A university laboratory studies skin signals on people who are sitting, standing or lying down. Fixed electrodes record one spot only, and moving them by hand disturbs the subject. The laboratory needs a small tethered walking robot that holds onto bare skin by suction, carries itself to a chosen place on the back or thigh, and records there. It must make electrical contact at two separate points, and sense its own movement. It works indoors, on skin that may be damp with sweat, and must hold on vertical and overhanging skin throughout every step.

The existing control unit stays on a bench and runs on an isolated medical supply (IEC 60601-1). It offers two separately valved suction lines, each in soft hose of 3.3 mm outside and 1.6 mm bore. It also has a 1 m screened cable, 2.5 mm across, with 12 cores in two six-way plugs of 1 mm pitch. Any core may carry power, signals or a motor drive. Suction is held to 30 kPa below atmosphere, to limit marks on the skin.

Subjects move and catch the tether, so a tug must not reach the electrical plugs.

| Item | Target or limit |
|---|---|
| Yearly volume | 10 |
| Cost of parts | at most €300 a robot |
| Mass, with the hanging part of the tether | at most 25 g |
| Footprint, hoses included | at most 80 × 50 mm |
| Height to where the tether leaves | at most 55 mm |
| Supply | 3.6 V, 3 W |
| Walking speed | at least 200 mm/min |
| Clearance under a stepping foot | at least 3 mm |
| Change of heading in one step | at least 25° either way |
| Pull on the tether cable, any direction | 15 N |
| Current through the skin, even after one fault | at most 10 µA |

# The design

**What the skin has to carry**

1. **One foot must hold everything.** I aim for 20 g, or 0.20 N. A 9 mm opening at 30 kPa holds 0.03 × π × 9²/4 = 1.9 N. On a wall the weight also tilts the foot: taken 30 mm off the skin, it gives 0.20 × 30 = 6 N mm. Suction resists with 1.9 × 5.6 = 10.6 N mm about the rim's edge. The 9 mm opening is enough for weight and tilt, but on the left cup not surely for twist on wet skin.

**How few legs can walk and steer**

2. **Two feet, each with a stride and a lift.** One foot holds while the other is vented, lifted and moved. Four such legs would need four more 1.8 g actuators, and 20 + 7.2 = 27 g breaks the mass limit.

3. **Straight slides driven by screws.** A hinged leg with a 10 mm crank would raise its foot by 1.1 mm over a 9.1 mm stride, and pull at the rim. I buy four identical linear servos with 9.1 mm of stroke and 0.98 N. Their M1 × 0.25 screws have a lead angle of about 5°, so they lock without current.
   - Lifting or climbing takes 0.20 N. At worst the weight is about 23 mm off the left lift screw, and loads the 4.8 mm slider with 4.6/4.8 = 1.0 N at each end. At a friction of 0.2 that adds about 0.4 N, so 0.6 N is needed of 0.98 N.
   - The body advances 9.1 mm a step, so 200 mm/min allows 2.7 s. At 40 mm/s the stride takes 0.23 s, and lifting and lowering 0.18 s. The rest is for venting and suction.

4. **The stride servos stand back to back, 2 mm apart.** One is turned half round, so that its 1.2 mm high components face low ones on the other board. The lift servos stand upright outside them. Each lift slider sits 1 mm above mid-stroke: its foot draws in 3.55 mm and reaches out 5.55 mm.

5. **One steering motor, over the left cup.** Two strides cannot turn a robot that stands on one foot. A second steering motor would add 1.25 g and a holder, with no need for it. The 6 mm planetary gearmotor, 136:1, is rated at 12 N mm. Standing on the left cup on a wall needs 0.20 × 15 = 3 N mm, and about 4 with the strides at their ends. Series resistors hold the stall current to 0.14 A, which is 20 N mm of the 24 that the gearbox bears.

**Knowing the heading without an encoder**

6. **Rubber stops give the reference.** A lug on the cup runs behind the gearbox between two lengths of 1.5 mm NBR cord, which leave it 66° of travel. Before steering, the lifted cup is pulsed gently against one stop and set down. The robot then turns 30° away from it under its gyroscope, and 36° is left. The longest permitted pulse into a stop is estimated at 22 N mm, still to be tested. That is 22/4.1 = 5.4 N on the lug.

**A rim that seals, holds and measures**

7. **Rigid cups, with the skin as the seal.** A soft bellows would sag under the tilting moment. Each dome has a 0.8 mm wall and an 11.8 mm bead.

8. **The electrode is part of the rim.** A ring of 316 stainless steel, 10.4 × 9 × 0.5 mm, is potted flush, so that no step leaks. Its R0.4 lip is where the skin is drawn inward. The wire runs inside the hose, so no separate lead pulls at the foot.

**Bringing air and power through a moving body**

9. **Hoses end on the body.** A printed fitting turns each tether hose into a loose loop to its cup, so the tether does not pull directly on a foot. The barbs thicken to a filleted 2.5 mm root.

10. **The cable has its own post.** This rises from the upper spacer, through the top board and between the two sockets; the cable is lashed under its head. An upward pull of 15 N acts 4.1 mm off the neck's centre. On the 3.4 × 2.4 mm neck, with its rounded corners, bending and tension come to 15 × 4.1/2.6 + 15/7.3 = 26 MPa. Sintered PA12 bears about 48 and bends before it breaks, so it suits the post better than the printing resin. A sideways pull bends the root with 15 × 15 = 225 N mm, about 17 MPa in its 5.6 × 4 mm section. The 0.8 mm saddle under it, which overhangs the 2 mm spacer bar, is not worked out yet.

11. **Signals become numbers on the robot.** The FR4 top board, 18.5 × 22 × 0.8 mm, carries the inertial sensor and the electrodes' converter. Two 150 kΩ resistors at each electrode limit a fault between the electrodes to 3.6 V/600 kΩ = 6 µA; the control unit's isolated supply blocks the path to earth. Four servos and a stalled gearmotor draw 4 × 0.15 + 0.14 = 0.74 A, and the sensors 6 mA. The gearmotor has its own two cores; the other 0.61 A, over 0.38 Ω of tether, leaves 3.37 V, above the servos' 3.2 V.

**Making ten a year**

A €1,000 mould for a single part would add €100 to each of a year's robots, a third of the parts budget. The plastic parts are therefore printed.

- **Cups, arms, holder, strut, fitting, screw caps and lower spacer:** stereolithography in resin, which gives small closed air passages and smooth rims. Cups print rim up, so supports stay off the seal. The arms have their layers along the beam.
- **Upper spacer:** laser-sintered PA12, with layers along the post.
- **Electrode rings:** turned, tumbled, polished and passivated before potting.
- **Top board:** four layers, varnished against sweat.
- **Leg joints:** glue gaps are 0.2 mm a side (0.15 at the shaft), wider than the prints scatter. One milled acetal jig sets the alignment; epoxy does not wet it.
- **Bought:** servos, gearmotor, connectors, hose, cable, rubber cord, heat-shrink and twine.

**Assembly and service**

1. Weld the wires to the finished rings, thread them through the cups, and pot the rings face down on film over glass.
2. Glue the stride servos to both spacers. Lower the top board, with its sockets and hose fitting, over the post.
3. Glue the stops into the holder, and a cap over each lift screw's lower end, with the epoxy kept off the turning bush. Join each foot to its lift servo and cure it in the jig.
4. Add both arms and cure them with both rims flat on the jig's plate. PTFE film keeps epoxy out of the servos' slots.
5. Solder the leads. Their arches take up the leg movement, and hot melt relieves the joints that flex.
6. Push the tether hoses onto the fitting. Slide each hose loop over its electrode wire, thread the wire through the fitting, push the loop onto its barbs, then solder and seal the wire.
7. Plug in the cable, lash it to the post, and test for leaks.

The tether hoses pull off their barbs; a hose loop can be replaced only after its electrode wire is unsoldered. To unplug the cable, cut the twine. The glued joints do not come apart, so a failed lift servo costs its leg, and a failed stride servo the body too.

**Check against the brief**

| Target | Verdict |
|---|---|
| 10 a year | Met: no moulds, one jig |
| €300 | Not costed; bought servos, printed parts and the single steering motor serve it, but the parts must be priced before release |
| 25 g | 20 g with the 12 cm of tether in the model; each further 10 cm adds about 3 g, and loads the cups more. Not shown until the hanging length is set; beyond 16 cm more, the tether must be held up |
| 80 × 50 mm | About 67 × 37 mm with the left cup parked; hose loops at full stride and turn to be tested |
| 55 mm high | Met: 43.2 + 5.55 = 48.8 mm with both feet reached out |
| 3.6 V, 3 W | Met: 0.75 × 3.6 = 2.7 W |
| 200 mm/min | To be tested: motion takes 0.41 s of 2.7 s, or up to 0.7 s with the higher lift that the clearance needs; suction time is unknown |
| 3 mm clearance | Met with the standing foot reached out: up to 9.1 mm. The model's gait still lifts from level feet, where 3.55 mm, less the sliders' play and the skin's give, does not assure it; the gait must change |
| 25° a step | Range met: 30° either way; the cup's grip while it steers is to be tested |
| Two contacts, movement sensing | Met in layout: two rings, centres at least 18 mm apart, and an inertial sensor, though the model draws its board bare; contact on skin to be tested |
| 30 kPa; vertical and overhanging skin | Force and tilt met by calculation; hold against twist on wet skin missed, as the left cup's 9 mm opening does not assure it; sealing and grip to be tested |
| 15 N on the cable | Post met by calculation: 26 of 48 MPa. Not shown for the saddle, which must be calculated, and thickened if too weak; the post's root needs a pull test. The cups let go first, at under 4 N |
| 10 µA after a fault | Met by calculation: 6 µA, with the control unit isolated |

Weak spots, of which the first must be mended and the last two settled before release (the model still has the 9 mm opening in the left cup):

- **Grip in twist.** The rim resists 1.9 × 5.25 = 10 N mm times friction, so 4 N mm needs a friction of 0.4. Oily or wet skin may let the robot swing. The steering motor can also slip the cup, which is why it is pulsed under the gyroscope. The left cup needs a wider opening, sized from the friction measured on wet skin; this takes room beside its lift servo, whose screw cap the lifted bead clears by only 0.3 mm, and leaves larger marks. The right cup stays within about 8 mm of the centre of mass: 0.20 × 8 = 1.6 N mm needs a friction of 0.16, which the same measurement must confirm.
- **Low lift servos.** If the standing foot is drawn fully in, its lead screw is only 0.55 mm above flat skin, and a bare one could rub a bulge or catch hair as it turns. A smooth fixed cap therefore covers the screw's lower end, with a gap of 0.15 mm and a 0.4 mm floor. The control unit never draws a standing foot in past level, which keeps the screw 0.55 + 3.55 = 4.1 mm up, and the cap 4.1 - 0.55 = 3.55 mm. Should that limit fail, the cap can touch the skin, but it does not turn.
- **Parallel feet.** They cannot tilt to a curved surface; the skin must give. Whether both rims then seal on a thigh is open: if they leak in trials, the feet need a tilting joint, stiff enough not to sag under the 6 N mm of the weight.
- **Steering pulses.** Unbroken full voltage into a stop could overload the gearbox, so the control unit must keep its pulse limit, and shorten it if the test shows more than the estimated 22 N mm.

design.py (build123d, millimetres) builds the pieces and their assembly, and ends with product, the parts list, where each made piece names the folder of its shop programs. Its other words: bodies: what moves as one, the first standing still; joins: how the copies of a body hold; joints: a tree, each at 0 in the pose drawn; flexible: thin and springy; stops: copies that meet at the end of a range; couples: gears, screws, belts and cables; cables: drawn only; order: each copy with the way it comes from, and how far; show: about six seconds of the product at work; along: threaded on before the wire is fixed; tube: a soft hose that may be pinched shut; slings: cloth or cord fast to two bodies; in_place: wound, tied or threaded where it sits; yearly: how many are made in a year; spec: the ratings, loads, sizes and flows of such a product; drives: what moves each axis; tools: tool points with their payload; balances: it walks, flies, swims or balances; unit: two parts of one bought reducer or screw. Part 1 of 2:

FILE: design.py
"""A tethered robot that walks over skin on two suction cups.

Two stride servos stand back to back under the top board. Each carries an arm with a lift servo, and each
lift servo a cup; the left cup hangs on a gearmotor, which steers. Pumps, valves and controller are at the
far end of the tether.
"""
import math

from build123d import *


ON_FLOOR = (Align.CENTER, Align.CENTER, Align.MIN)
GLUE_GAP = 0.1  # bond line of epoxy, a side
JIG_GAP, SHAFT_GAP = 0.2, 0.15  # those of the leg joints: wider than a print scatters, so that the glue jig alone squares them
PLAY = 0.03  # running clearance inside the bought units, a side
LEAD_IN = 0.3

# Axes
STROKE = 9.1
TURN_RANGE, OVERRUN = 30, 3  # each way from the middle, and on to a rubber buffer
LEFT_TURN = -TURN_RANGE - OVERRUN  # the left cup stands parked on one buffer
TURN_LIMITS = [side * (TURN_RANGE + OVERRUN) - LEFT_TURN for side in (-1, 1)]
STRIDE_Z = 15.4  # height of both stride screws
LEFT_STRIDE_Y, RIGHT_STRIDE_Y = -3.6, -4.4  # the sliders, from the middle of their stroke
LIFT_Z = 13.3  # the middle of both lift servos
LIFT_SLIDE = 1  # their sliders stand that far above it, so that a foot drawn right in still keeps the lead screw off the skin
TAB_Z = LIFT_Z + LIFT_SLIDE
LEFT_LIFT_X, LEFT_CUP_X, LEFT_Y = -20.3, -12.4, 2.5
RIGHT_LIFT_X, RIGHT_CUP_X, RIGHT_Y = 15.1, 5.9, -3.3

# Linear servo: X along the screw toward the gear, Y toward the motor, Z up from the face of its board
SERVO_BOARD_L, SERVO_BOARD_T = 15, 0.7
EAR_LOW, EDGE_LOW, EDGE_HIGH, EAR_HIGH = -6.3, -4.3, 9.1, 9.9  # the board's edges, over and between its ears
NOTCH_L = 8.2
EAR_HOLE_D, EAR_HOLE_X, EAR_HOLE_LOW, EAR_HOLE_HIGH = 1.1, 6.1, -4.8, 8.8
HOUSING_L, HOUSING_W, HOUSING_H, HOUSING_R = 15.6, 4.2, 4.5, 0.6
SCREW_D, SCREW_PITCH, SCREW_H = 1, 0.25, 2.8  # M1
SLIDER_L = 4.8
SLIDER_STEPS = [(2.9, 0.4, 1.4), (2.1, 1.4, 3.8)]  # width, from, to
TAB_L, TAB_T, TAB_TOP = 4.5, 1, 6.3
MODULE, GEAR_TEETH, PINION_TEETH, SHIFT, BACKLASH = 25.4 / 120, 32, 8, 0.4, 0.03  # 120 diametral pitch
MOTOR_Y = MODULE * (GEAR_TEETH + PINION_TEETH) / 2
GEAR_X, GEAR_T, PINION_T, HUB_D, BUSH_L = 8.7, 0.9, 1.7, 2.3, 1.1
SERVO_MOTOR_D, SERVO_MOTOR_L, SERVO_MOTOR_X, MOTOR_SHAFT_D = 4, 11, 6.5, 0.7
CAN_WALL, CAP_L = 0.2, 0.8
HOOP_XS, HOOP_W, HOOP_D, HOOP_TOP = (0, 4.6), 1.5, 5.2, 6
LUG_D, LUG_H = 1.7, 1.9
LUGS = [(-6.6, -2.7), (6.6, -2.7), (-1.2, 7.1), (6.3, 7.1)]
LUG_SCREW_D, LUG_SCREW_L, LUG_HOLE_D = 0.8, 2.2, 0.9
TRACK_Y, TRACK_W, TRACK_T = 0.7, 0.9, 0.05
CHIPS = [(-3, 0.4, 4, 4, 0.75), (3.2, -0.5, 2, 1.3, 0.75), (3.2, 2.2, 2, 1.3, 0.75), (0.6, 0, 0.5, 1, 0.45),
         (0.6, 2, 0.5, 1, 0.45), (1.4, 5.4, 1, 0.5, 0.45), (3.4, 5.4, 1, 0.5, 0.45), (6, 1, 0.8, 1.6, 0.6), (-6.4, 6.1, 1.4, 3.4, 1.2)]
CAPACITOR = (-4.2, 6.1, 1.8, 3.2, 1.2)  # x, y, length, width, height, as for the chips
SOLDER_L, SOLDER_H, CHIP_PINS = 0.2, 0.4, 5

# Gearmotor: Z up from the gearbox's face
GEARMOTOR_D, GEARBOX_L, TURN_MOTOR_L, GEARMOTOR_Z = 6, 10.1, 9.3, 9.5
SHAFT_D, SHAFT_L, SHAFT_FLAT, SHAFT_FLAT_L = 2, 3.7, 0.5, 2.5
COLLAR_D, COLLAR_L = 2.6, 0.8
SUN_TEETH, PLANET_TEETH, RING_TEETH, PLANET_MODULE = 14, 22, 58, 0.08  # three stages give 136:1
BEARING_L, STAGE_L, CARRIER_T, CARRIER_D, PLANET_PIN_D, CLIP_L = 3, 2, 0.7, 4.2, 0.6, 1
STAGE_RATIO = 1 + RING_TEETH / SUN_TEETH
ORBIT_R = PLANET_MODULE * (SUN_TEETH + PLANET_TEETH) / 2
PLANET_L = STAGE_L - CARRIER_T - 2 * PLAY

# Cups: Z up from the skin
CUP_BORE, CUP_WALL, DOME_Z = 9, 0.8, 0.3
BEAD_D, BEAD_H = 11.8, 1.1
RING_D, RING_T, RING_LIP_R, RING_EDGE_R = 10.4, 0.5, 0.4, 0.1  # the electrode, flush in the rim; the skin is drawn over its lip
ELECTRODE_WIRE_D, GROOVE_W, GROOVE_DEPTH, GROOVE_BEND_R = 0.15, 0.5, 0.2, 0.5  # its wire climbs a groove in the dome to the port
NECK_D, NECK_TOP, VENT_D = 3.4, 8.3, 0.8
LUG_TURN, STOP_LUG_W, STOP_R, STOP_GAP = 100, 1.8, 4.1, 0.3  # the steering lug behind the gearbox, from +X
STOP_ROOT_W, STOP_FILLET = 2.7, 0.5  # its arm where that leaves the neck, and the corner where the lug rises from it
BUFFER_D, BUFFER_L, BUFFER_SEAT, BUFFER_BACK = 1.5, 2.1, 0.3, 0.7
WAY_R, WAY_H, ABUTMENT_R = 5.25, 1.75, 5.5  # the lug's room in the holder, and the blocks behind the buffers
ABUTMENTS = [(4, 0.5), (2.5, 0)]  # each block's height, and how much it thickens outward: the first hangs on the cradle's free end
ABUTMENT_FACE = STOP_LUG_W / 2 + BUFFER_L - BUFFER_SEAT  # from the middle of the lug, where that meets a buffer
PORT_REACH, PORT_D = 5, 4
LEFT_PORT, RIGHT_PORT = (-120, 2, 3.9), (-66, 15, 3.2)  # angle from +X, rise, height at the axis
STRUT_W, STRUT_LEAN, STRUT_SOCKET_FROM, STRUT_SOCKET_TO = 2.6, 32, 5.4, 7.7
WALL = 0.6

# Hoses and their fitting
HOSE_D, HOSE_BORE, CUFF_D, CUFF_END_D = 3.3, 1.6, 3.7, 3.5
BARB_D, BARB_CREST, BARB_TIP, BARB_L, AIRWAY_D = 2.2, 2.4, 1.5, 2.8, 1
BARB_ROOT, BARB_FILLET, BARB_NECK = 2.5, 0.4, 1.4  # it thickens from its neck to a filleted root
FITTING_W, FITTING_L, FITTING_H, FITTING_X, FITTING_Y, PORT_PITCH = 4.4, 8, 3.9, 3, -5.3, 3.8
SIDE_PORT_H = 2.1
WIRE_EXIT_D, WIRE_DROP = 0.6, 0.6  # the electrode's wire leaves opposite each side port, and drops to its pad that far out
PEG_D, PEG_L, FITTING_PEG_PITCH = 0.9, 0.7, 2.2
CUFF_L = BARB_L + 0.8

# Sockets for the sliders' tabs, and the arms: X out from the stride servo's board, Y from its slider
MASK_T = 0.2  # the PTFE film that covers a servo's slot while its tab is glued
SOCKET_FROM, SOCKET_TO, SOCKET_L, SOCKET_H = HOUSING_H + MASK_T, TAB_TOP + 0.7, 6.2, 4.4
FOOT_SOCKET_W, TRAP_L = 3, 7
ARM_END_H, FORK_BACK, FORK_LAP, JAW_T = 4, 2.2, 1.5, 0.8
LEFT_ARM = [(6.9, -2.8, 2.8, 4.2), (8.8, -3.9, 0.4, 3.4), (12, -4.7, -1.2, 3.3), (16.5, -5, -1.5, 3.3), (21, -5.1, -1.6, 3.3)]  # x, front, back, height
RIGHT_ARM = [(6.9, -2.9, 0.4, 3.9), (7.6, -3.5, -0.2, 3.3), (8.6, -4.2, -0.8, 3.1), (11, -5, -1.5, 3.1), (13.5, -5.2, -1.7, 3), (15.8, -5.3, -1.8, 2.9)]
CRADLE_WALL, CRADLE_H, CRADLE_FRONT, CRADLE_BACK = 0.9, 7, 62, 142  # it reaches that far round the gearbox, each way from the slider
LEDGE_T, LEDGE_FROM = 0.7, 1.6
SCREW_CAP_GAP, SCREW_CAP_WALL, SCREW_CAP_R, SCREW_CAP_ROUND = 0.15, 0.4, 1, 0.6  # over the lower end of a lift screw, which turns near the skin

# Spacers between the stride servos, and the top board
SPACER_T, SPACER_H = 2, 2
SADDLE_LEFT, SADDLE_RIGHT, SADDLE_L, SADDLE_T = -3.8, 6.5, 16.4, 0.8  # it backs the board under the sockets and the post
SADDLE_PEG = (-3.1, -3)
POST_FRONT, POST_R, POST_FILLET = 3.45, 1, 0.4  # the tether's anchor, which rises from the saddle between the sockets
POST_ROOT, POST_WAIST, POST_THROAT, POST_NECK = (2.5, 5.6, 4), (3.1, 4.4, 3.8), (4, 3.6, 2.6), (4.8, 3.4, 2.4)  # x, width, thickness
POST_WAIST_Z, POST_THROAT_Z, POST_HEAD, POST_TOP = 33, 37.5, 0.3, 43.2
LASHING_Z, LASHING_AT, LASHING_W, LASHING_T = 40.2, 1.8, 1.8, 0.3  # its height on the post, and its place along the cable
BOARD_W, BOARD_L, BOARD_T, BOARD_X, BOARD_Y = 18.5, 22, 0.8, 2.5, 1.5
BOARD_Z = STRIDE_Z + EAR_HIGH + SADDLE_T
DECK_Z = BOARD_Z + BOARD_T
WIRE_HOLE_D, PAD_PITCH = 0.55, 1.3
PAD_ROWS = {"right stride": (10.8, -3.1, 90, 3), "right lift": (10.8, 1.7, 90, 3), "left stride": (7.7, 11.6, 180, 3),
            "left lift": (-5.8, 0, 90, 3), "turn": (-5.8, -7.7, 90, 2)}  # x, y, direction, pads
JST_W, JST_T, JST_H, JST_WAYS, JST_PITCH, JST_YS = 8, 2.9, 4.25, 6, 1, (9.1, 1.8)  # JST SH, top entry
JST_TURNS = (180, 0)  # the solder tails of both face away from the post
PLUG_W, PLUG_T, PLUG_IN, PLUG_OUT, PLUG_GRIP = 7, 1.9, 3, 2, 0.04

# Tether: it runs on to the master board, and is drawn to just past its first sleeve
CABLE_D, SHRINK_WALL, TAPE_T, WIRE_D = 2.5, 0.9, 0.15, 0.6
BRAID_D, BRAID_L = 3.6, 1.8
SHRINK_SWELL = [0, 0, 0, 0.1, 0.3, 0.6, 0.9, 0.6, 0.3, 0.3]  # at even steps, over the folded-back screen
CORE_WINDOWS, CORE_WINDOW_Z = (0.8, 6), 34.9  # in the boot, on each side of the post
SLEEVE_AT, SLEEVE_DIP, SLEEVE_L, SLEEVE_WALL, TETHER_PAST = (74.5, -3.4, 55.1), 20, 17, 0.4, 7
FRONT_HOSE = [(5.3, -7.2, 46.5), (15.4, -7.2, 60.2), (35.3, -7, 66.5), (58, -5.1, 59.4)]
REAR_HOSE = [(5.2, -3.4, 44), (15.6, -3.4, 57.9), (35.6, -2.8, 64.9), (58, -2.5, 62)]
CABLE = [(4.2, 8.9, 38), (9.7, 7.5, 49.7), (14, 5, 59.8), (22.5, 1.9, 66.5), (36.3, -2, 68.9), (58, -5.9, 63.2)]
LEFT_LOOP = [(-7, -3.8, 29.8), (-13.5, -5, 31), (-21, -7, 30.4), (-27.2, -9, 27.2), (-30.9, -10.8, 22), (-32, -12, 16.5), (-30.6, -12.6, 10.6), (-26.3, -12.2, 6.3), (-21.4, -9.9, 4.6)]
RIGHT_LOOP = [(14, -7.5, 29.8), (21.2, -8.4, 30.9), (27.8, -10.4, 29.1), (31.2, -12.8, 23.3), (29.9, -15.4, 16.8), (24.9, -17.4, 11.1), (19, -17.8, 8.1), (13, -15.9, 6.5)]
BOOT_WALL, BOOT_LAP, BOOT_GRIP = 0.35, 1.5, 0.06
SHRINK_L, FLAG_FROM, FLAG_W, FLAG_TIP = 27, 14.4, 11.5, [(-11.9, 51.9), (-5.5, 61.2)]

# Hot-melt beads that wrap the arms' forks, behind the gearbox and under the top board: x, y, z and the two radii of each section
LEFT_BEAD = [(-21.5, -6.6, 10.6, 1.6, 0.7), (-20.7, -6.4, 12, 3.6, 1.9), (-20.4, -6.3, 15.4, 4.2, 2.3), (-21.5, -6.3, 18.2, 3.1, 2.1), (-23, -6.5, 20.2, 1, 0.7)]
RIGHT_BEAD = [(18.2, -7.6, 6.2, 1.2, 0.9), (18, -7.4, 8.6, 2.2, 2), (17.9, -7, 13, 2.8, 2.5), (18, -7, 17.5, 2.8, 2.5), (18.1, -7.6, 20.3, 1.1, 0.9)]
GEARBOX_BEAD = [(-13.2, 5.4, 11.5, 2.4, 1.1), (-13.2, 5.4, 12.8, 3.3, 2.4), (-13.2, 5.2, 15, 3.5, 2.7), (-12.9, 4.9, 17.6, 3, 2), (-12.6, 4.8, 19, 1.8, 1)]
BODY_BEAD = [(0, -7.4, 23.6, 1.2, 0.6), (0, -7.4, 24.6, 2.2, 1.2), (0, -7.4, 25.4, 2.8, 1.5), (0, -7.4, 26.1, 3.4, 1.7)]
LEAD_Y, LEAD_Z = 3.3, -2.25  # where the lead runs down the back of a lift servo
LEAD_BEAD_X, LEAD_BEAD_L, LEAD_BEAD_D = -1.2, 10, 4.4
PAD_BEAD_R, ELECTRODE_BEAD_R, ELECTRODE_BEAD_H = 1.4, 1.2, 3.3
LEAD_WAYS = {"left stride": (0.1, 0.8, 1), "right stride": (1, -0.2, 0.3), "left lift": (-0.5, -0.1, 1), "right lift": (1, 0, 0.05),
             "turn": (-1, 0, 0.1)}  # as each lead leaves the top board

# Glue jig, a tool of the shop: it lies in the robot's frame, with the skin's plane as its plate
JIG_X, JIG_Y, JIG_BASE = (-20, 13), (-15, LIFT_Z + 4), 6
JIG_BLOCK_L, JIG_WALL_W, JIG_REST_L, JIG_REST_W, JIG_LIP = 11.4, 14, 6, 4, 3

STRIDE_X = SPACER_T / 2 + SERVO_BOARD_T
LEFT_STRIDE = Plane((-STRIDE_X, 0, STRIDE_Z), (0, -1, 0), (-1, 0, 0)).location
RIGHT_STRIDE = Plane((STRIDE_X, 0, STRIDE_Z), (0, 1, 0), (1, 0, 0)).location
LEFT_LIFT = Plane((LEFT_LIFT_X - SCREW_H, LEFT_Y, LIFT_Z), (0, 0, 1), (1, 0, 0)).location
RIGHT_LIFT = Plane((RIGHT_LIFT_X + SCREW_H, RIGHT_Y, LIFT_Z), (0, 0, 1), (-1, 0, 0)).location
SERVOS = [LEFT_STRIDE, RIGHT_STRIDE, LEFT_LIFT, RIGHT_LIFT]
SLIDERS = [place * Pos(x, 0, 0) for place, x in zip(SERVOS, (-LEFT_STRIDE_Y, RIGHT_STRIDE_Y, LIFT_SLIDE, LIFT_SLIDE))]
SERVO_MOTOR = Plane((SERVO_MOTOR_X, MOTOR_Y, SCREW_H), (0, 1, 0), (-1, 0, 0)).location
LEFT_ARM_AT = Location((-STRIDE_X, LEFT_STRIDE_Y, STRIDE_Z), (0, 180, 0))
RIGHT_ARM_AT = Pos(STRIDE_X, RIGHT_STRIDE_Y, STRIDE_Z)
GEARMOTOR = Pos(LEFT_CUP_X, LEFT_Y, GEARMOTOR_Z)
TURN_MOTOR = GEARMOTOR * Pos(0, 0, GEARBOX_L)
LEFT_CUP, RIGHT_CUP = Pos(LEFT_CUP_X, LEFT_Y, 0), Pos(RIGHT_CUP_X, RIGHT_Y, 0)
STOPS = [(Rot(0, 0, LUG_TURN + turn), side) for turn, side in zip(TURN_LIMITS, (-1, 1))]  # the lug at each end, and its buffer's side
BUFFERS = [lug * Plane((STOP_R, side * STOP_LUG_W / 2, BUFFER_D / 2), z_dir=(0, side, 0)).location for lug, side in STOPS]
SOCKETS = [Location((BOARD_X, y, DECK_Z), (0, 0, turn)) for y, turn in zip(JST_YS, JST_TURNS)]
UPPER_SPACER_Z = STRIDE_Z + EAR_HIGH - SPACER_H
FITTING = Pos(FITTING_X, FITTING_Y, DECK_Z)
SLEEVE = Plane(SLEEVE_AT, (0, 1, 0), (math.cos(math.radians(SLEEVE_DIP)), 0, -math.sin(math.radians(SLEEVE_DIP))))
BUNDLE = {"front": (0, -HOSE_D / 2 - PLAY), "rear": (0, HOSE_D / 2 + PLAY), "cable": (-2.42, 0)}  # inside the sleeve


# ---------------------------------------------------------------- shared features

def polar(radius, angle):
    return radius * math.cos(angle), radius * math.sin(angle)


def gear_outline(teeth, shift, phase):
    """Involute teeth of 20 degrees; phase turns them by that share of a pitch."""
    pressure = math.radians(20)
    pitch_r = MODULE * teeth / 2
    base_r, root_r, tip_r = pitch_r * math.cos(pressure), pitch_r + MODULE * (shift - 1.25), pitch_r + MODULE * (shift + 0.9)
    half = (MODULE * (math.pi / 2 + 2 * shift * math.tan(pressure)) - BACKLASH) / (2 * pitch_r)

    def flank(r):
        roll = math.acos(min(base_r / r, 1))
        return half + math.tan(pressure) - pressure - math.tan(roll) + roll

    foot_r = max(base_r, root_r)
    radii = (foot_r, (foot_r + tip_r) / 2, tip_r)
    middles = [2 * math.pi * (k + phase) / teeth for k in range(teeth)]
    with BuildSketch() as outline:
        with BuildLine():
            for a, b in zip(middles, middles[1:] + middles[:1]):
                ThreePointArc(*[polar(r, a - flank(r)) for r in radii])
                Line(polar(tip_r, a - flank(tip_r)), polar(tip_r, a + flank(tip_r)))
                ThreePointArc(*[polar(r, a + flank(r)) for r in radii[::-1]])
                Polyline(polar(foot_r, a + flank(foot_r)), polar(root_r, a + flank(foot_r)), polar(root_r, b - flank(foot_r)), polar(foot_r, b - flank(foot_r)))
        make_face()
    return outline.sketch


def across_screw(x, y=0):
    """A plane square to a servo's screw, with its origin at the screw's height."""
    return Plane((x, y, SCREW_H), (0, 1, 0), (1, 0, 0))


def barb():
    """A hose barb along Z, for hose of 1/16 inch bore; its root runs out in a fillet."""
    with BuildPart() as part:
        with BuildSketch(Plane.XZ) as section:
            foot = BARB_ROOT / 2 + BARB_FILLET
            Polygon((0, -0.1), (foot, -0.1), (foot, 0), (BARB_ROOT / 2, 0), (BARB_D / 2, BARB_NECK), (BARB_CREST / 2, BARB_NECK + 0.1),
                    (BARB_D / 2 - 0.05, BARB_L - LEAD_IN), (BARB_TIP / 2, BARB_L), (0, BARB_L), align=None)
            fillet(section.vertices().sort_by_distance((BARB_ROOT / 2, 0))[0], BARB_FILLET)
        revolve(axis=Axis.Z)
    return part.part


def pocket(length, width, depth, mouth_l=0):
    """The room of a glued socket for a tenon of that size, from its mouth along Z, with a lead-in.
    mouth_l: the lead-in runs on as a channel of that length."""
    length, width = length + 2 * JIG_GAP, width + 2 * JIG_GAP
    with BuildPart() as room:
        with BuildSketch():
            Rectangle(mouth_l or length + LEAD_IN, width + LEAD_IN)
        with BuildSketch(Plane.XY.offset(LEAD_IN)):
            Rectangle(mouth_l or length, width)
        loft()
        Box(length, width, depth, align=ON_FLOOR)
    return room.part


def tab_pocket():
    """For the 4.5 x 1 tab of the linear servo, whose top it stops on. It is blind, and is put together wet: the tab's three holes are
    filled first, and 4.5 mm3 of epoxy are metered onto the socket's floor. The tab drives that up all its sides, with the air ahead of it.
    Any surplus leaves by the channel along the mouth, over the PTFE film that masks the servo's slot."""
    return pocket(TAB_L, TAB_T, TAB_TOP - SOCKET_FROM, TRAP_L)


def peg():
    with BuildPart() as part:
        Cylinder(PEG_D / 2, PEG_L, align=ON_FLOOR)
        chamfer(part.edges().sort_by(Axis.Z)[-1], LEAD_IN / 2)
    return part.part


# ---------------------------------------------------------------- coreless motors (bought): Z back from the front face

def motor_can(d, length):
    with BuildPart() as can:
        Cylinder(d / 2, length - CAP_L / 2, align=ON_FLOOR)
        fillet(can.edges().sort_by(Axis.Z)[0], 0.2)
        with Locations((0, 0, 2 * CAN_WALL)):
            Cylinder(d / 2 - CAN_WALL, length, align=ON_FLOOR, mode=Mode.SUBTRACT)
        with Locations((0, 0, -0.4)):
            Cylinder(1.3, 0.6, align=ON_FLOOR)  # front bush
            Cylinder(0.7, length - 2, align=ON_FLOOR)  # tube that carries the magnet and the rear bush
            Cylinder(MOTOR_SHAFT_D / 2 + PLAY, length, align=ON_FLOOR, mode=Mode.SUBTRACT)
    return can.part


def motor_magnet(d, length):
    with BuildPart() as magnet:
        with BuildSketch(Plane.XY.offset(2 * CAN_WALL)):
            Circle(d / 2 - CAN_WALL - 0.5)
            Circle(0.7, mode=Mode.SUBTRACT)
        extrude(amount=length - 3)
    return magnet.part


def motor_rotor(d, length, shaft_out):
    """Shaft, commutator and the bell of the winding, which turns between magnet and can."""
    outer, back = d / 2 - CAN_WALL - 0.1, length - 2.4 + PLAY
    with BuildPart() as rotor:
        with BuildSketch(Plane.XZ):
            Polygon((0, -shaft_out), (MOTOR_SHAFT_D / 2, -shaft_out), (MOTOR_SHAFT_D / 2, back), (outer - 0.3, back),
                    (outer - 0.3, 1), (outer, 1), (outer, back + 0.5), (0.5, back + 0.5), (0.5, length - CAP_L / 2 - PLAY),
                    (0, length - CAP_L / 2 - PLAY), align=None)
        revolve(axis=Axis.Z)
    return rotor.part


def motor_cap(d, length):
    """The end cap with its two brushes."""
    with BuildPart() as cap:
        with Locations((0, 0, length - CAP_L / 2)):
            Cylinder(d / 2, CAP_L / 2, align=ON_FLOOR)
        chamfer(cap.edges().sort_by(Axis.Z)[-1], 0.15)
        with BuildSketch(Plane.XY.offset(length - CAP_L / 2)):
            Circle(d / 2 - CAN_WALL)
            Circle(d / 2 - CAN_WALL - 0.4, mode=Mode.SUBTRACT)
            with GridLocations(0, 1.1, 1, 2):
                Rectangle(d - 1.2, 0.1)
        extrude(amount=-CAP_L)
    return cap.part


# ---------------------------------------------------------------- linear servo (bought)

def make_servo_frame():
    with BuildPart() as frame:
        Box(HOUSING_L, HOUSING_W, HOUSING_H, align=ON_FLOOR)
        fillet(frame.edges() - frame.edges().group_by(Axis.Z)[0], HOUSING_R)
        with BuildSketch():  # the motor's bed and four lugs
            Polygon((LUGS[2][0], 0), (LUGS[3][0] + LUG_D / 2, 0), (LUGS[3][0] + LUG_D / 2, LUGS[3][1]), LUGS[2], align=None)
            with Locations(LUGS):
                Circle(LUG_D / 2)
            with Locations([(x, y / 2) for x, y in LUGS[:2]]):
                Rectangle(LUG_D, -LUGS[0][1])
        extrude(amount=LUG_H)
        with BuildSketch(*[across_screw(x, MOTOR_Y) for x in HOOP_XS]):  # hoops, each with a spring bridge
            Circle(HOOP_D / 2)
            RectangleRounded(2, 2 * (HOOP_TOP - SCREW_H), 0.4, align=Align.CENTER)
            with Locations((0, -SCREW_H)):
                Rectangle(HOOP_D, 2, align=(Align.CENTER, Align.MAX), mode=Mode.SUBTRACT)
            Rectangle(1, HOOP_TOP - SCREW_H - 0.5, align=(Align.CENTER, Align.MIN), mode=Mode.SUBTRACT)
        extrude(amount=HOOP_W / 2, both=True)
        with BuildSketch(across_screw(0, MOTOR_Y)):
            Circle(SERVO_MOTOR_D / 2)
        with BuildSketch(across_screw(0)):
            Circle(SCREW_D / 2 + PLAY)
        extrude(amount=HOUSING_L, both=True, mode=Mode.SUBTRACT)
        for width, top in [(w, z1 + PLAY) for w, _, z1 in SLIDER_STEPS] + [(TAB_T, HOUSING_H)]:  # the slider's way; its ends are the stops
            Box(SLIDER_L + STROKE, width + 2 * PLAY, top, align=ON_FLOOR, mode=Mode.SUBTRACT)
        with Locations(LUGS):
            Cylinder(LUG_SCREW_D / 2, LUG_H, align=ON_FLOOR, mode=Mode.SUBTRACT)
    return frame.part


def make_servo_board():
    with BuildPart() as board:
        with BuildSketch():
            with Locations((0, (EAR_LOW + EAR_HIGH) / 2)):
                RectangleRounded(SERVO_BOARD_L, EAR_HIGH - EAR_LOW, 0.4)
            with Locations((0, EDGE_LOW - 2), (0, EDGE_HIGH + 2)):
                Rectangle(NOTCH_L, 4, mode=Mode.SUBTRACT)
            with Locations([(x, y) for x in (-EAR_HOLE_X, EAR_HOLE_X) for y in (EAR_HOLE_LOW, EAR_HOLE_HIGH)]):
                Circle(EAR_HOLE_D / 2, mode=Mode.SUBTRACT)
            with Locations(LUGS):
                Circle(LUG_HOLE_D / 2, mode=Mode.SUBTRACT)
        extrude(amount=-SERVO_BOARD_T)
    return board.part


def parts_on_back(parts):
    with BuildPart() as bodies:
        for x, y, length, width, height in parts:
            with Locations((x, y, -SERVO_BOARD_T - height)):
                Box(length, width, height, align=ON_FLOOR)
    return bodies.part


def make_servo_chips():
    """Position controller, the two halves of the H-bridge, and their resistors."""
    return parts_on_back(CHIPS)


def make_servo_capacitor():
    return parts_on_back([CAPACITOR])


def make_servo_solder():
    """The joints at both ends of each small part on the board's back, and along two sides of the controller."""
    (x, y, length, width, _), *small = CHIPS[:-1] + [CAPACITOR]
    ends = [((x + length * ((k + 0.5) / CHIP_PINS - 0.5), y + side * width / 2), 90 * side, length / CHIP_PINS / 2)
            for k in range(CHIP_PINS) for side in (-1, 1)]
    for x, y, length, width, _ in small:
        for turn in (0, 180) if length > width else (90, 270):
            dx, dy = polar(max(length, width) / 2, math.radians(turn))
            ends.append(((x + dx, y + dy), turn, 0.8 * min(length, width)))
    with BuildPart() as solder:
        for point, turn, across in ends:
            with BuildSketch(Plane(Location((*point, -SERVO_BOARD_T), (0, 0, turn)) * Plane.XZ.location)):
                Polygon((0, 0), (0, -SOLDER_H), (SOLDER_L, -SOLDER_H / 4), (SOLDER_L, 0), align=None)
            extrude(amount=across / 2, both=True)
    return solder.part


def make_servo_tracks():
    """The carbon and the silver track of the position sensor."""
    with BuildPart() as tracks:
        with GridLocations(0, 2 * TRACK_Y, 1, 2):
            Box(SLIDER_L + STROKE - 0.4, TRACK_W, TRACK_T, align=ON_FLOOR)
    return tracks.part


def make_servo_wiper():
    under, leaf = SLIDER_STEPS[0][1], 0.06
    with BuildPart() as wiper:
        with BuildSketch(Plane.XZ):
            Polygon((-2, under), (-2, under - leaf), (-0.8, under - leaf), (1.2, TRACK_T), (1.8, TRACK_T),
                    (1.8, TRACK_T + leaf), (1.2, TRACK_T + leaf), (-0.8, under), align=None)
        extrude(amount=TRACK_Y + TRACK_W / 4, both=True)
        with Locations((1, 0, 0)):
            Box(3.4, TRACK_W, 1, mode=Mode.SUBTRACT)
    return wiper.part


def make_servo_slider():
    with BuildPart() as slider:
        with BuildSketch(Plane.XZ) as tab:
            with Locations((0, TAB_TOP)):
                Rectangle(TAB_L, TAB_TOP - SCREW_H, align=(Align.CENTER, Align.MAX))
            fillet(tab.vertices().group_by(Axis.Y)[-1], 0.7)
            with Locations((0, TAB_TOP - 0.9)), GridLocations(1.3, 0, 3, 1):
                Circle(0.3, mode=Mode.SUBTRACT)
        extrude(amount=TAB_T / 2, both=True)
        for width, z0, z1 in SLIDER_STEPS:
            with Locations((0, 0, z0)):
                Box(SLIDER_L, width, z1 - z0, align=ON_FLOOR)
        with BuildSketch(across_screw(0)):
            Circle(SCREW_D / 2)
        extrude(amount=SLIDER_L, both=True, mode=Mode.SUBTRACT)
    return slider.part


def make_servo_lead_screw():
    start = -HOUSING_L / 2 - BUSH_L - 0.3
    with BuildPart() as screw:
        with BuildSketch(across_screw(start)):
            Circle(SCREW_D / 2)
        extrude(amount=GEAR_X + GEAR_T + 0.1 - start)
        chamfer(screw.edges().filter_by(GeomType.CIRCLE), 0.1)
    return screw.part


def make_servo_bush():
    with BuildPart() as bush:
        with BuildSketch(across_screw(-HOUSING_L / 2 - PLAY)):
            Circle(HUB_D / 2)
            Circle(SCREW_D / 2, mode=Mode.SUBTRACT)
        extrude(amount=-BUSH_L)
        chamfer(bush.faces().sort_by(Axis.X)[0].outer_wire().edges(), 0.25)
    return bush.part


def make_servo_gear():
    outline = gear_outline(GEAR_TEETH, -SHIFT, 0)
    with BuildPart() as gear:
        with BuildSketch(across_screw(GEAR_X)):
            add(outline)
        extrude(amount=GEAR_T)
        with BuildSketch(across_screw(GEAR_X)):
            Circle(HUB_D / 2)
        extrude(amount=HOUSING_L / 2 + PLAY - GEAR_X)
        with BuildSketch(across_screw(GEAR_X)):
            Circle(SCREW_D / 2)
        extrude(amount=2, both=True, mode=Mode.SUBTRACT)
    return gear.part


def make_servo_pinion():
    outline = gear_outline(PINION_TEETH, SHIFT, 0.5)
    with BuildPart() as pinion:
        with BuildSketch(across_screw(GEAR_X + GEAR_T, MOTOR_Y)):
            add(outline)
            Circle(MOTOR_SHAFT_D / 2, mode=Mode.SUBTRACT)
        extrude(amount=-PINION_T)
    return pinion.part


def make_servo_screw():
    with BuildPart() as screw:
        with Locations((0, 0, -0.35)):
            Cylinder(0.7, 0.35, align=ON_FLOOR)
            Box(0.9, 0.2, 0.4, mode=Mode.SUBTRACT)
            Box(0.2, 0.9, 0.4, mode=Mode.SUBTRACT)
        Cylinder(LUG_SCREW_D / 2, LUG_SCREW_L, align=ON_FLOOR)
    return screw.part


def make_servo_motor_can():
    return motor_can(SERVO_MOTOR_D, SERVO_MOTOR_L)


def make_servo_motor_magnet():
    return motor_magnet(SERVO_MOTOR_D, SERVO_MOTOR_L)


def make_servo_motor_rotor():
    return motor_rotor(SERVO_MOTOR_D, SERVO_MOTOR_L, GEAR_X + GEAR_T + 0.1 - SERVO_MOTOR_X)


def make_servo_motor_cap():
    return motor_cap(SERVO_MOTOR_D, SERVO_MOTOR_L)


# ---------------------------------------------------------------- gearmotor (bought); its wheels are drawn at their pitch circles

def make_gearbox_housing():
    """The ring gear of all three stages, and the plain bearing of the output shaft."""
    with BuildPart() as housing:
        Cylinder(GEARMOTOR_D / 2, GEARBOX_L - CLIP_L, align=ON_FLOOR)
        chamfer(housing.edges().sort_by(Axis.Z)[0], 0.15)
        with Locations((0, 0, GEARBOX_L - CLIP_L)):
            CounterBoreHole(SHAFT_D / 2 + PLAY, PLANET_MODULE * RING_TEETH / 2, GEARBOX_L - CLIP_L - BEARING_L + PLAY)
    return housing.part


def make_gearbox_clip():
    with BuildPart() as clip:
        with Locations((0, 0, GEARBOX_L - CLIP_L)):
            Cylinder(GEARMOTOR_D / 2, CLIP_L, align=ON_FLOOR)
        with BuildSketch(Plane.XY.offset(GEARBOX_L - CLIP_L)):
            Circle(PLANET_MODULE * RING_TEETH / 2)
        extrude(amount=BEARING_L + 3 * STAGE_L - GEARBOX_L + CLIP_L)
        with Locations((0, 0, GEARBOX_L)):
            CounterBoreHole(0.6, 1.3, 0.4)
    return clip.part


def carrier():
    with BuildPart() as part:
        Cylinder(CARRIER_D / 2, CARRIER_T, align=ON_FLOOR)
        with PolarLocations(ORBIT_R, 3):
            Cylinder(PLANET_PIN_D / 2, STAGE_L - PLAY, align=ON_FLOOR)
    return part.part


def make_gearbox_output():
    plate = carrier()
    with BuildPart() as output:
        with Locations((0, 0, BEARING_L)):
            add(plate)
        with Locations((0, 0, -SHAFT_L)):
            Cylinder(SHAFT_D / 2, SHAFT_L + BEARING_L, align=ON_FLOOR)
        with Locations((0, 0, -COLLAR_L - PLAY)):
            Cylinder(COLLAR_D / 2, COLLAR_L, align=ON_FLOOR)
        with Locations((0, SHAFT_D - SHAFT_FLAT, -SHAFT_L)):
            Box(SHAFT_D, SHAFT_D, SHAFT_FLAT_L, align=ON_FLOOR, mode=Mode.SUBTRACT)
    return output.part


def make_gearbox_carrier():
    """A carrier with the sun of the next stage."""
    plate = carrier()
    with BuildPart() as part:
        add(plate)
        with BuildSketch():
            Circle(PLANET_MODULE * SUN_TEETH / 2 - PLAY / 2)
        extrude(amount=-PLANET_L - PLAY)
    return part.part


def wheel(teeth, bore):
    with BuildPart() as part:
        with BuildSketch():
            Circle(PLANET_MODULE * teeth / 2 - PLAY / 2)
            Circle(bore / 2, mode=Mode.SUBTRACT)
        extrude(amount=PLANET_L)
    return part.part


def make_gearbox_planet():
    return wheel(PLANET_TEETH, PLANET_PIN_D + PLAY)


def make_gearbox_sun():
    return wheel(SUN_TEETH, MOTOR_SHAFT_D)


def stage_z(stage):
    """Underside of the planets of a stage, counted from 0 at the output."""
    return BEARING_L + stage * STAGE_L + CARRIER_T + PLAY


PLANETS = [GEARMOTOR * Pos(*polar(ORBIT_R, 2 * math.pi * k / 3), stage_z(stage)) for stage in range(3) for k in range(3)]


def make_turn_motor_can():
    return motor_can(GEARMOTOR_D, TURN_MOTOR_L)


def make_turn_motor_magnet():
    return motor_magnet(GEARMOTOR_D, TURN_MOTOR_L)


def make_turn_motor_rotor():
    return motor_rotor(GEARMOTOR_D, TURN_MOTOR_L, GEARBOX_L - stage_z(2))


def make_turn_motor_cap():
    return motor_cap(GEARMOTOR_D, TURN_MOTOR_L)


# ---------------------------------------------------------------- feet

def port_plane(turn, rise, height):
    """Z runs along a cup's port, from the cup's axis outward."""
    flat, up = polar(1, math.radians(rise))
    return Plane((0, 0, height), z_dir=(*polar(flat, math.radians(turn)), up))


def strut_plane(distance):
    """Square to the slanted end of the strut, that far from the centre of the right cup's dome."""
    up, out = polar(1, math.radians(STRUT_LEAN))
    return Plane((0, 0, DOME_Z), (0, 1, 0), (out, 0, up)).offset(distance)


def groove_bend(outlet):
    """Where the electrode's wire turns from its groove into the airway: the bend's centre in the port's upright plane, and its elevation in the dome."""
    _, rise, height = outlet
    reach = (CUP_BORE + GROOVE_DEPTH) / 2 + GROOVE_BEND_R
    below_port = AIRWAY_D / 2 - GROOVE_DEPTH + GROOVE_BEND_R
    elevation = rise + math.degrees(math.asin(((height - DOME_Z) * math.cos(math.radians(rise)) - below_port) / reach))
    return Vector(0, DOME_Z) + Vector(polar(reach, math.radians(elevation))), elevation


def wire_groove(outlet):
    """From the electrode's seat up the inside of the dome, and round into the airway. The wire is buried in it with epoxy."""
    (turn, rise, height), (bend, _) = outlet, groove_bend(outlet)
    airway = bend + Vector(polar(GROOVE_BEND_R, math.radians(rise + 90)))
    with BuildPart() as room:
        with BuildSketch(Plane.XZ.rotated((0, 0, turn))):
            with Locations((0, DOME_Z)):
                Circle(CUP_BORE / 2 + GROOVE_DEPTH)
            Polygon((0, DOME_Z), (CUP_BORE, DOME_Z), bend, align=None, mode=Mode.INTERSECT)
            Polygon((0, DOME_Z), bend, airway, (0, height), align=None)
            with Locations(bend):
                Circle(GROOVE_BEND_R - GROOVE_DEPTH / 2, mode=Mode.SUBTRACT)
        extrude(amount=GROOVE_W / 2, both=True)
    return room.part


def bell(outlet, stem):
    """A cup with its stem: dome, seat of the electrode, and the port. Its beaded rim is the seal, unbroken all round."""
    tail, port, groove, seat_r = barb(), port_plane(*outlet), wire_groove(outlet), RING_D / 2 + GLUE_GAP
    with BuildPart() as cup:
        with Locations((0, 0, DOME_Z)):
            Sphere(CUP_BORE / 2 + CUP_WALL, arc_size1=0, align=ON_FLOOR)
        with BuildSketch(Plane.XZ) as bead:
            Rectangle(BEAD_D / 2, BEAD_H, align=Align.MIN)
            fillet(bead.vertices().group_by(Axis.X)[-1].sort_by(Axis.Y)[-1], 0.55)
            fillet(bead.vertices().group_by(Axis.X)[-1].sort_by(Axis.Y)[0], 0.3)
        revolve(axis=Axis.Z)
        add(stem)
        with BuildSketch(port.offset(NECK_D / 2 - 0.4)):
            Circle(PORT_D / 2)
        extrude(amount=PORT_REACH - NECK_D / 2 + 0.4)
        with Locations(port.offset(PORT_REACH)):
            add(tail)
        with Locations((0, 0, DOME_Z)):
            Sphere(CUP_BORE / 2, mode=Mode.SUBTRACT)
        Cylinder(seat_r, RING_T + GLUE_GAP, align=ON_FLOOR, mode=Mode.SUBTRACT)  # the electrode's seat
        Cone(seat_r + GLUE_GAP, seat_r, LEAD_IN, align=ON_FLOOR, mode=Mode.SUBTRACT)
        with BuildSketch(port):
            Circle(AIRWAY_D / 2)
        extrude(amount=PORT_REACH + BARB_L, mode=Mode.SUBTRACT)
        add(groove, mode=Mode.SUBTRACT)
    return cup.part


def shaft_pocket():
    """For the gearmotor's 2 mm shaft with its flat, from the neck's top down along Z."""
    depth, flat = NECK_TOP - GEARMOTOR_Z + SHAFT_L, SHAFT_D / 2 - SHAFT_FLAT
    with BuildPart() as room:
        for z, gap in ((0, SHAFT_GAP + LEAD_IN / 2), (LEAD_IN, SHAFT_GAP), (depth, SHAFT_GAP)):
            with BuildSketch(Plane.XY.offset(z)):
                Circle(SHAFT_D / 2 + gap)
                split(bisect_by=Plane.XZ.offset(-flat - gap))
        loft(ruled=True)
    return room.part


def make_left_cup():
    room, floor = shaft_pocket(), GEARMOTOR_Z - SHAFT_L
    inner, outer, under, top = STOP_R - BUFFER_D / 2, STOP_R + BUFFER_D / 2, GEARMOTOR_Z - STOP_GAP, GEARMOTOR_Z + BUFFER_D - GLUE_GAP
    with BuildPart() as neck:
        with BuildSketch(Plane.XZ.rotated((0, 0, LUG_TURN))) as lug:  # the lug reaches up behind the gearbox, between the holder's two buffers
            Polygon((SHAFT_D / 2, floor - 1), (outer, NECK_TOP), (outer, top), (inner, top), (inner, under),
                    (NECK_D / 2, NECK_TOP), (SHAFT_D / 2, NECK_TOP), align=None)
            fillet(lug.vertices().sort_by_distance((inner, under))[0], STOP_FILLET)
        extrude(amount=STOP_ROOT_W / 2, both=True)
        with BuildSketch(Plane.XY.rotated((0, 0, LUG_TURN))):  # its arm widens toward the neck, and runs into it without a step
            flank = [(SHAFT_D / 2, STOP_ROOT_W / 2), (inner, STOP_LUG_W / 2), (outer, STOP_LUG_W / 2)]
            Polygon(*[(x, -y) for x, y in flank], *flank[::-1], align=None)
        extrude(amount=top, mode=Mode.INTERSECT)
        with BuildSketch(Plane.XY.offset(NECK_TOP)):
            Circle(NECK_D / 2)
        extrude(amount=CUP_BORE / 2 - NECK_TOP)
        with Locations(Plane((0, 0, NECK_TOP), (-1, 0, 0), (0, 0, -1))):
            add(room, mode=Mode.SUBTRACT)
        with BuildSketch(port_plane(LUG_TURN + 90, 0, floor + VENT_D / 2 + GLUE_GAP)):  # surplus epoxy leaves here, not toward the bearing
            Circle(VENT_D / 2)
        extrude(amount=NECK_D, mode=Mode.SUBTRACT)
    return bell(LEFT_PORT, neck.part)


def make_right_cup():
    room = pocket(STRUT_W, STRUT_W, STRUT_SOCKET_TO - STRUT_SOCKET_FROM)
    mouth, side = strut_plane(STRUT_SOCKET_TO), STRUT_W + 2 * (JIG_GAP + WALL)
    with BuildPart() as socket:
        with BuildSketch(mouth):
            RectangleRounded(side, side, 0.3)
        extrude(amount=-4)
        with Locations(-mouth):
            add(room, mode=Mode.SUBTRACT)
    return bell(RIGHT_PORT, socket.part)


def make_electrode_ring():
    """A closed ring, whose bore rolls over into the face that touches the skin."""
    with BuildPart() as ring:
        with BuildSketch(Plane.XZ) as section:
            with Locations((CUP_BORE / 2, 0)):
                Rectangle((RING_D - CUP_BORE) / 2, RING_T, align=Align.MIN)
            fillet(section.vertices().sort_by_distance((CUP_BORE / 2, 0))[0], RING_LIP_R)
            fillet(section.vertices().sort_by_distance((RING_D / 2, 0))[0], RING_EDGE_R)
        revolve(axis=Axis.Z)
    return ring.part


def make_steering_buffer():
    """A length of rubber cord, from the face that the lug meets along Z."""
    with BuildPart() as buffer:
        Cylinder(BUFFER_D / 2, BUFFER_L, align=ON_FLOOR)
    return buffer.part


def make_foot_strut():
    """From the right cup's socket up to the lift slider; its origin is the cup's."""
    room, foot = tab_pocket(), strut_plane(STRUT_SOCKET_FROM).origin
    face = RIGHT_LIFT_X + SCREW_H - SOCKET_FROM - RIGHT_CUP_X
    middle = face - STRUT_W / 2
    knee = DOME_Z + middle / math.tan(math.radians(STRUT_LEAN))
    with BuildPart() as strut:
        with BuildLine():
            FilletPolyline(foot, (middle, 0, knee), (middle, 0, TAB_Z + SOCKET_L / 2), radius=3)
        with BuildSketch(strut_plane(STRUT_SOCKET_FROM)):
            RectangleRounded(STRUT_W, STRUT_W, 0.3)
        sweep()
        chamfer(strut.faces().sort_by(Axis.Z)[0].edges(), 0.2)
        with BuildSketch(Plane.XY.offset(TAB_Z)), Locations((middle, 0)):  # the socket
            RectangleRounded(STRUT_W, FOOT_SOCKET_W, 0.2)
        extrude(amount=SOCKET_L / 2, both=True)
        with Locations(Plane((face, 0, TAB_Z), (0, 0, 1), (-1, 0, 0))):
            add(room, mode=Mode.SUBTRACT)
    return strut.part


def lug_way():
    """The room in the holder for the steering lug, with a seat for a buffer at each end; all is open downward."""
    with BuildPart() as room:
        with BuildSketch():
            Circle(WAY_R)
            Polygon((0, 0), *[polar(2 * WAY_R, math.radians(LUG_TURN + turn)) for turn in TURN_LIMITS], align=None, mode=Mode.INTERSECT)
            for lug, side in STOPS:
                with Locations(lug):
                    corners = [(0, 0), (WAY_R, 0), (STOP_R + (BUFFER_D + GLUE_GAP) / 2, ABUTMENT_FACE), (0, ABUTMENT_FACE)]
                    Polygon(*[(x, side * y) for x, y in corners[::side]], align=None)
        extrude(amount=WAY_H)
        with Locations([lug * Pos(STOP_R, side * (STOP_LUG_W + BUFFER_L) / 2) for lug, side in STOPS]):
            Box(BUFFER_D + GLUE_GAP, BUFFER_L, BUFFER_D, align=ON_FLOOR)
    return room.part

def make_gearmotor_holder():
    """A cradle for the 6 mm gearbox on the left lift slider; its origin is the gearbox's face."""
    room, way = tab_pocket(), lug_way()
    face, tab_z = LEFT_LIFT_X - SCREW_H + SOCKET_FROM - LEFT_CUP_X, TAB_Z - GEARMOTOR_Z
    bore, half = GEARMOTOR_D / 2 + JIG_GAP, FOOT_SOCKET_W / 2
    outer, end = bore + CRADLE_WALL, ABUTMENT_FACE + BUFFER_SEAT + BUFFER_BACK
    front, back, flank = math.radians(180 + CRADLE_FRONT), math.radians(180 - CRADLE_BACK), math.radians(115)
    with BuildPart() as holder:
        with BuildSketch():
            with BuildLine():
                Polyline(polar(outer, flank), (face, half), (face, -half), polar(outer, front), (0, 0), polar(outer, back))
                RadiusArc(polar(outer, back), polar(outer, flank), -outer)
            make_face()
        extrude(amount=CRADLE_H)
        with Locations((face, 0, CRADLE_H)):  # the socket's upper end
            Box(SOCKET_TO - SOCKET_FROM, FOOT_SOCKET_W, tab_z + SOCKET_L / 2 - CRADLE_H, align=(Align.MIN, Align.CENTER, Align.MIN))
        for (lug, side), (height, flare) in zip(STOPS, ABUTMENTS):  # the buffers' abutments
            corners = [(LEDGE_FROM, LEDGE_FROM), (bore, LEDGE_FROM), (STOP_R + BUFFER_D / 2, ABUTMENT_FACE), (ABUTMENT_R, ABUTMENT_FACE),
                       (ABUTMENT_R, end + flare - BUFFER_BACK), (ABUTMENT_R - BUFFER_BACK, end + flare), (LEDGE_FROM, end)]
            with BuildSketch(Plane(lug)):
                Polygon(*[(x, side * y) for x, y in corners[::side]], align=None)
            extrude(amount=height)
        add(way, mode=Mode.SUBTRACT)
        Cylinder(bore, CRADLE_H, align=ON_FLOOR, mode=Mode.SUBTRACT)
        with Locations((0, 0, CRADLE_H - LEAD_IN)):
            Cone(bore, bore + LEAD_IN / 2, LEAD_IN, align=ON_FLOOR, mode=Mode.SUBTRACT)
        with Locations(STOPS[0][0] * Pos(LEDGE_FROM, -end)):  # the ledge that the gearbox stops on
            Box(bore - LEDGE_FROM, end - LEDGE_FROM, LEDGE_T, align=(Align.MIN, Align.MIN, Align.MAX))
        with Locations(Plane((face, 0, tab_z), (0, 0, 1), (1, 0, 0))):
            add(room, mode=Mode.SUBTRACT)
    return holder.part


# ---------------------------------------------------------------- arms

def arm(rows, board_x, edge_y):
    """A socket for the stride slider, a swept beam, and a fork for the lift servo's board, which stops under the board's ear."""
    room, jaws = tab_pocket(), pocket(SOCKET_L, SERVO_BOARD_T, FORK_LAP)
    slot = SERVO_BOARD_T + 2 * JIG_GAP
    middle = board_x + SERVO_BOARD_T / 2
    with BuildPart() as part:
        for x, front, back, height in rows:
            with BuildSketch(Plane.YZ.offset(x)), Locations(((front + back) / 2, 0)):
                RectangleRounded(back - front, height, 0.4)
        loft()
        with BuildSketch(Plane.YZ.offset(SOCKET_FROM)):
            RectangleRounded(SOCKET_L, SOCKET_H, 0.6)
        extrude(amount=SOCKET_TO - SOCKET_FROM)
        with BuildSketch(Plane.XZ.offset(FORK_BACK - edge_y)):
            with Locations((middle, 0)):
                RectangleRounded(slot + 2 * JAW_T, rows[-1][3] + 0.1, 0.25)
            with Locations((middle + JAW_T / 2, 0)):
                RectangleRounded(slot + JAW_T, ARM_END_H, 0.25)
        extrude(amount=-FORK_BACK - FORK_LAP)
        with Locations(Plane((middle, edge_y + FORK_LAP, 0), (0, 0, 1), (0, -1, 0))):
            add(jaws, mode=Mode.SUBTRACT)
        with Locations(Plane.YZ.offset(SOCKET_FROM)):
            add(room, mode=Mode.SUBTRACT)
    return part.part


def make_left_arm():
    return arm(LEFT_ARM, SCREW_H - LEFT_LIFT_X - STRIDE_X, LEFT_Y - EDGE_HIGH - LEFT_STRIDE_Y)


def make_right_arm():
    return arm(RIGHT_ARM, SCREW_H + RIGHT_LIFT_X - STRIDE_X, RIGHT_Y + EDGE_LOW - RIGHT_STRIDE_Y)


def make_screw_cap():
    """Keeps skin and hair off the bush and the lower end of a lift servo's lead screw. It is glued to the housing's end, flush with its top."""
    base, half, tip = across_screw(-HOUSING_L / 2), HOUSING_H - SCREW_H, BUSH_L + 0.3 + SCREW_CAP_GAP
    with BuildPart() as cap:
        with BuildSketch(base), Locations((0, half)):
            RectangleRounded(2 * half, HOUSING_H - LEAD_IN, SCREW_CAP_R, align=(Align.CENTER, Align.MAX))
        extrude(amount=-tip - SCREW_CAP_WALL)
        fillet(cap.faces().sort_by(Axis.X)[0].edges(), SCREW_CAP_ROUND)
        for d, depth in ((HUB_D, BUSH_L + PLAY + SCREW_CAP_GAP), (SCREW_D, tip)):
            with BuildSketch(base):
                Circle(d / 2 + SCREW_CAP_GAP)
            extrude(amount=-depth, mode=Mode.SUBTRACT)
    return cap.part


def bead(rows, wetted):
    """Hot melt as it has set round the pieces that it wets."""
    with BuildPart() as glue:
        for x, y, z, rx, ry in rows:
            with BuildSketch(Plane.XY.offset(z)), Locations((x, y)):
                Ellipse(rx, ry)
        loft()
        for part in wetted:
            add(part, mode=Mode.SUBTRACT)
    return glue.solids().sort_by(SortBy.VOLUME)[-1]


def servo_outside(place):
    """What glue can reach of a servo: board, frame, solder, and the heads of its screws."""
    with BuildPart() as screws:
        with Locations([(x, y, 0) for x, y in LUGS]):
            Cylinder(0.75, 2 * LUG_H + 0.2)
    return [place * part for part in (make_servo_board(), make_servo_frame(), make_servo_solder(), screws.part)]


def make_left_glue_bead():
    return bead(LEFT_BEAD, [*servo_outside(LEFT_LIFT), LEFT_ARM_AT * make_left_arm()])


def make_right_glue_bead():
    return bead(RIGHT_BEAD, [*servo_outside(RIGHT_LIFT), RIGHT_ARM_AT * make_right_arm()])


def make_gearbox_glue_bead():
    with BuildPart() as gearbox:
        Cylinder(GEARMOTOR_D / 2, GEARBOX_L, align=ON_FLOOR)
        Cylinder(GEARMOTOR_D / 2 + JIG_GAP, CRADLE_H, align=ON_FLOOR)
    return bead(GEARBOX_BEAD, [GEARMOTOR * gearbox.part, GEARMOTOR * make_gearmotor_holder()])


def make_body_glue_bead():
    with BuildPart() as core:  # both servo boards, the spacer between them, and its saddle
        with Locations((0, 0, STRIDE_Z)):
            Box(2 * STRIDE_X, SERVO_BOARD_L, EAR_HIGH, align=ON_FLOOR)
        with Locations((0, 0, STRIDE_Z + EAR_HIGH)):
            Box(BOARD_W, SADDLE_L, 2 * SADDLE_T, align=ON_FLOOR)
    return bead(BODY_BEAD, [core.part])


def make_lead_glue_bead():
    """Hot melt that relieves the lead on the back of a lift servo."""
    wetted = [parts_on_back(CHIPS + [CAPACITOR]), make_servo_solder()]
    with BuildPart() as glue:
        with BuildSketch(Plane.XY.offset(-SERVO_BOARD_T - 0.6)), Locations((LEAD_BEAD_X, LEAD_Y)):
            Ellipse(LEAD_BEAD_L / 2, LEAD_BEAD_D / 2)
            split(bisect_by=Plane.XZ.offset(-LEAD_Y))
        revolve(axis=Axis((0, LEAD_Y, -SERVO_BOARD_T - 0.6), (1, 0, 0)))
        split(bisect_by=Plane.XY.offset(-SERVO_BOARD_T), keep=Keep.BOTTOM)
        add(wetted, mode=Mode.SUBTRACT)
        with BuildSketch(Plane.YZ), Locations((LEAD_Y, LEAD_Z)):
            Circle(1.3 * WIRE_D)
        extrude(amount=LEAD_BEAD_L, both=True, mode=Mode.SUBTRACT)
    return glue.solids().sort_by(SortBy.VOLUME)[-1]


# ---------------------------------------------------------------- body

def spacer(peg_z):
    """A bar between the stride servos, from z = 0 up, with a peg for each ear."""
    pin = peg()
    with BuildPart() as bar:
        Box(SPACER_T, SERVO_BOARD_L - 0.2, SPACER_H, align=ON_FLOOR)
        with Locations([Plane((side * SPACER_T / 2, y, peg_z), z_dir=(side, 0, 0)) for side in (-1, 1) for y in (-EAR_HOLE_X, EAR_HOLE_X)]):
            add(pin)
    return bar.part


def make_lower_spacer():
    return spacer(SPACER_H / 2)


def post_outline(section, grow=0):
    """A section of the tether's post, whose front face is upright."""
    x, width, thickness = section
    with BuildSketch() as outline, Locations((x, POST_FRONT + thickness / 2)):
        RectangleRounded(width + 2 * grow, thickness + 2 * grow, POST_R + grow)
    return outline.sketch


def tether_post():
    """From the saddle up through the top board; it tapers with its bending moment. The lashing lies under its head, and needs no groove.
     Z is the height above the skin."""
    lashed = LASHING_Z + LASHING_W
    rows = [(BOARD_Z, POST_ROOT, 0), (DECK_Z + 2, POST_ROOT, 0), (POST_WAIST_Z, POST_WAIST, 0), (POST_THROAT_Z, POST_THROAT, 0),
            (LASHING_Z, POST_NECK, 0), (lashed, POST_NECK, 0), (lashed + POST_HEAD, POST_NECK, POST_HEAD), (POST_TOP - LEAD_IN, POST_NECK, POST_HEAD), (POST_TOP, POST_NECK, 0)]
    with BuildPart() as post:
        for z, section, grow in rows:
            with BuildSketch(Plane.XY.offset(z)):
                add(post_outline(section, grow))
        loft(ruled=True)
    return post.part


def make_upper_spacer():
    """The upper bar, with the saddle that the top board lies on, and the post that anchors the tether."""
    bar, pin, post = spacer(SPACER_H - EAR_HIGH + EAR_HOLE_HIGH), peg(), tether_post()
    with BuildPart() as part:
        add(bar)
        with BuildSketch(Plane.XZ), Locations((0, SPACER_H)):
            Polygon((SADDLE_LEFT + 0.6, 0), (SADDLE_RIGHT - 0.6, 0), (SADDLE_RIGHT, 0.2), (SADDLE_RIGHT, SADDLE_T),
                    (SADDLE_LEFT, SADDLE_T), (SADDLE_LEFT, 0.2), align=None)
        extrude(amount=SADDLE_L / 2, both=True)
        with Locations((0, 0, -UPPER_SPACER_Z)):
            add(post)
        deck = part.faces().filter_by(Plane.XY).sort_by_distance((SADDLE_LEFT, 0, SPACER_H + SADDLE_T))[0]
        fillet(deck.inner_wires()[0].edges(), POST_FILLET)
        with Locations((*SADDLE_PEG, SPACER_H + SADDLE_T)):
            add(pin)
    return part.part


def pads(row):
    """Where the wires of one lead go into the top board."""
    x, y, direction, count = PAD_ROWS[row]
    steps = [polar((k - (count - 1) / 2) * PAD_PITCH, math.radians(direction)) for k in range(count)]
    return [(x + dx, y + dy) for dx, dy in steps]


PEG_HOLES = [SADDLE_PEG] + [(FITTING_X + side * FITTING_PEG_PITCH / 2, FITTING_Y) for side in (-1, 1)]
PEG_HOLE_D = PEG_D + 2 * GLUE_GAP
RIGHT_LINE_Y, LEFT_LINE_Y = FITTING_Y - PORT_PITCH / 2, FITTING_Y + PORT_PITCH / 2
WIRE_EXITS = [Pos(FITTING_X, y, DECK_Z) * Rot(0, 0, turn) * Pos(FITTING_W / 2, 0) for y, turn in ((LEFT_LINE_Y, 0), (RIGHT_LINE_Y, 180))]
ELECTRODE_PADS = [tuple((place * Pos(WIRE_DROP, 0)).position)[:2] for place in WIRE_EXITS]


def make_top_board():
    """The bare board; its origin lies over the middle of the stride servos."""
    with BuildPart() as board:
        with BuildSketch():
            with Locations((BOARD_X, BOARD_Y)):
                Rectangle(BOARD_W, BOARD_L)
            with Locations(PEG_HOLES):
                Circle(PEG_HOLE_D / 2, mode=Mode.SUBTRACT)
            add(post_outline(POST_ROOT, POST_FILLET), mode=Mode.SUBTRACT)  # epoxy fills it round the post
            with Locations([place for row in PAD_ROWS for place in pads(row)]):
                Circle(WIRE_HOLE_D / 2, mode=Mode.SUBTRACT)
        extrude(amount=BOARD_T)
    return board.part
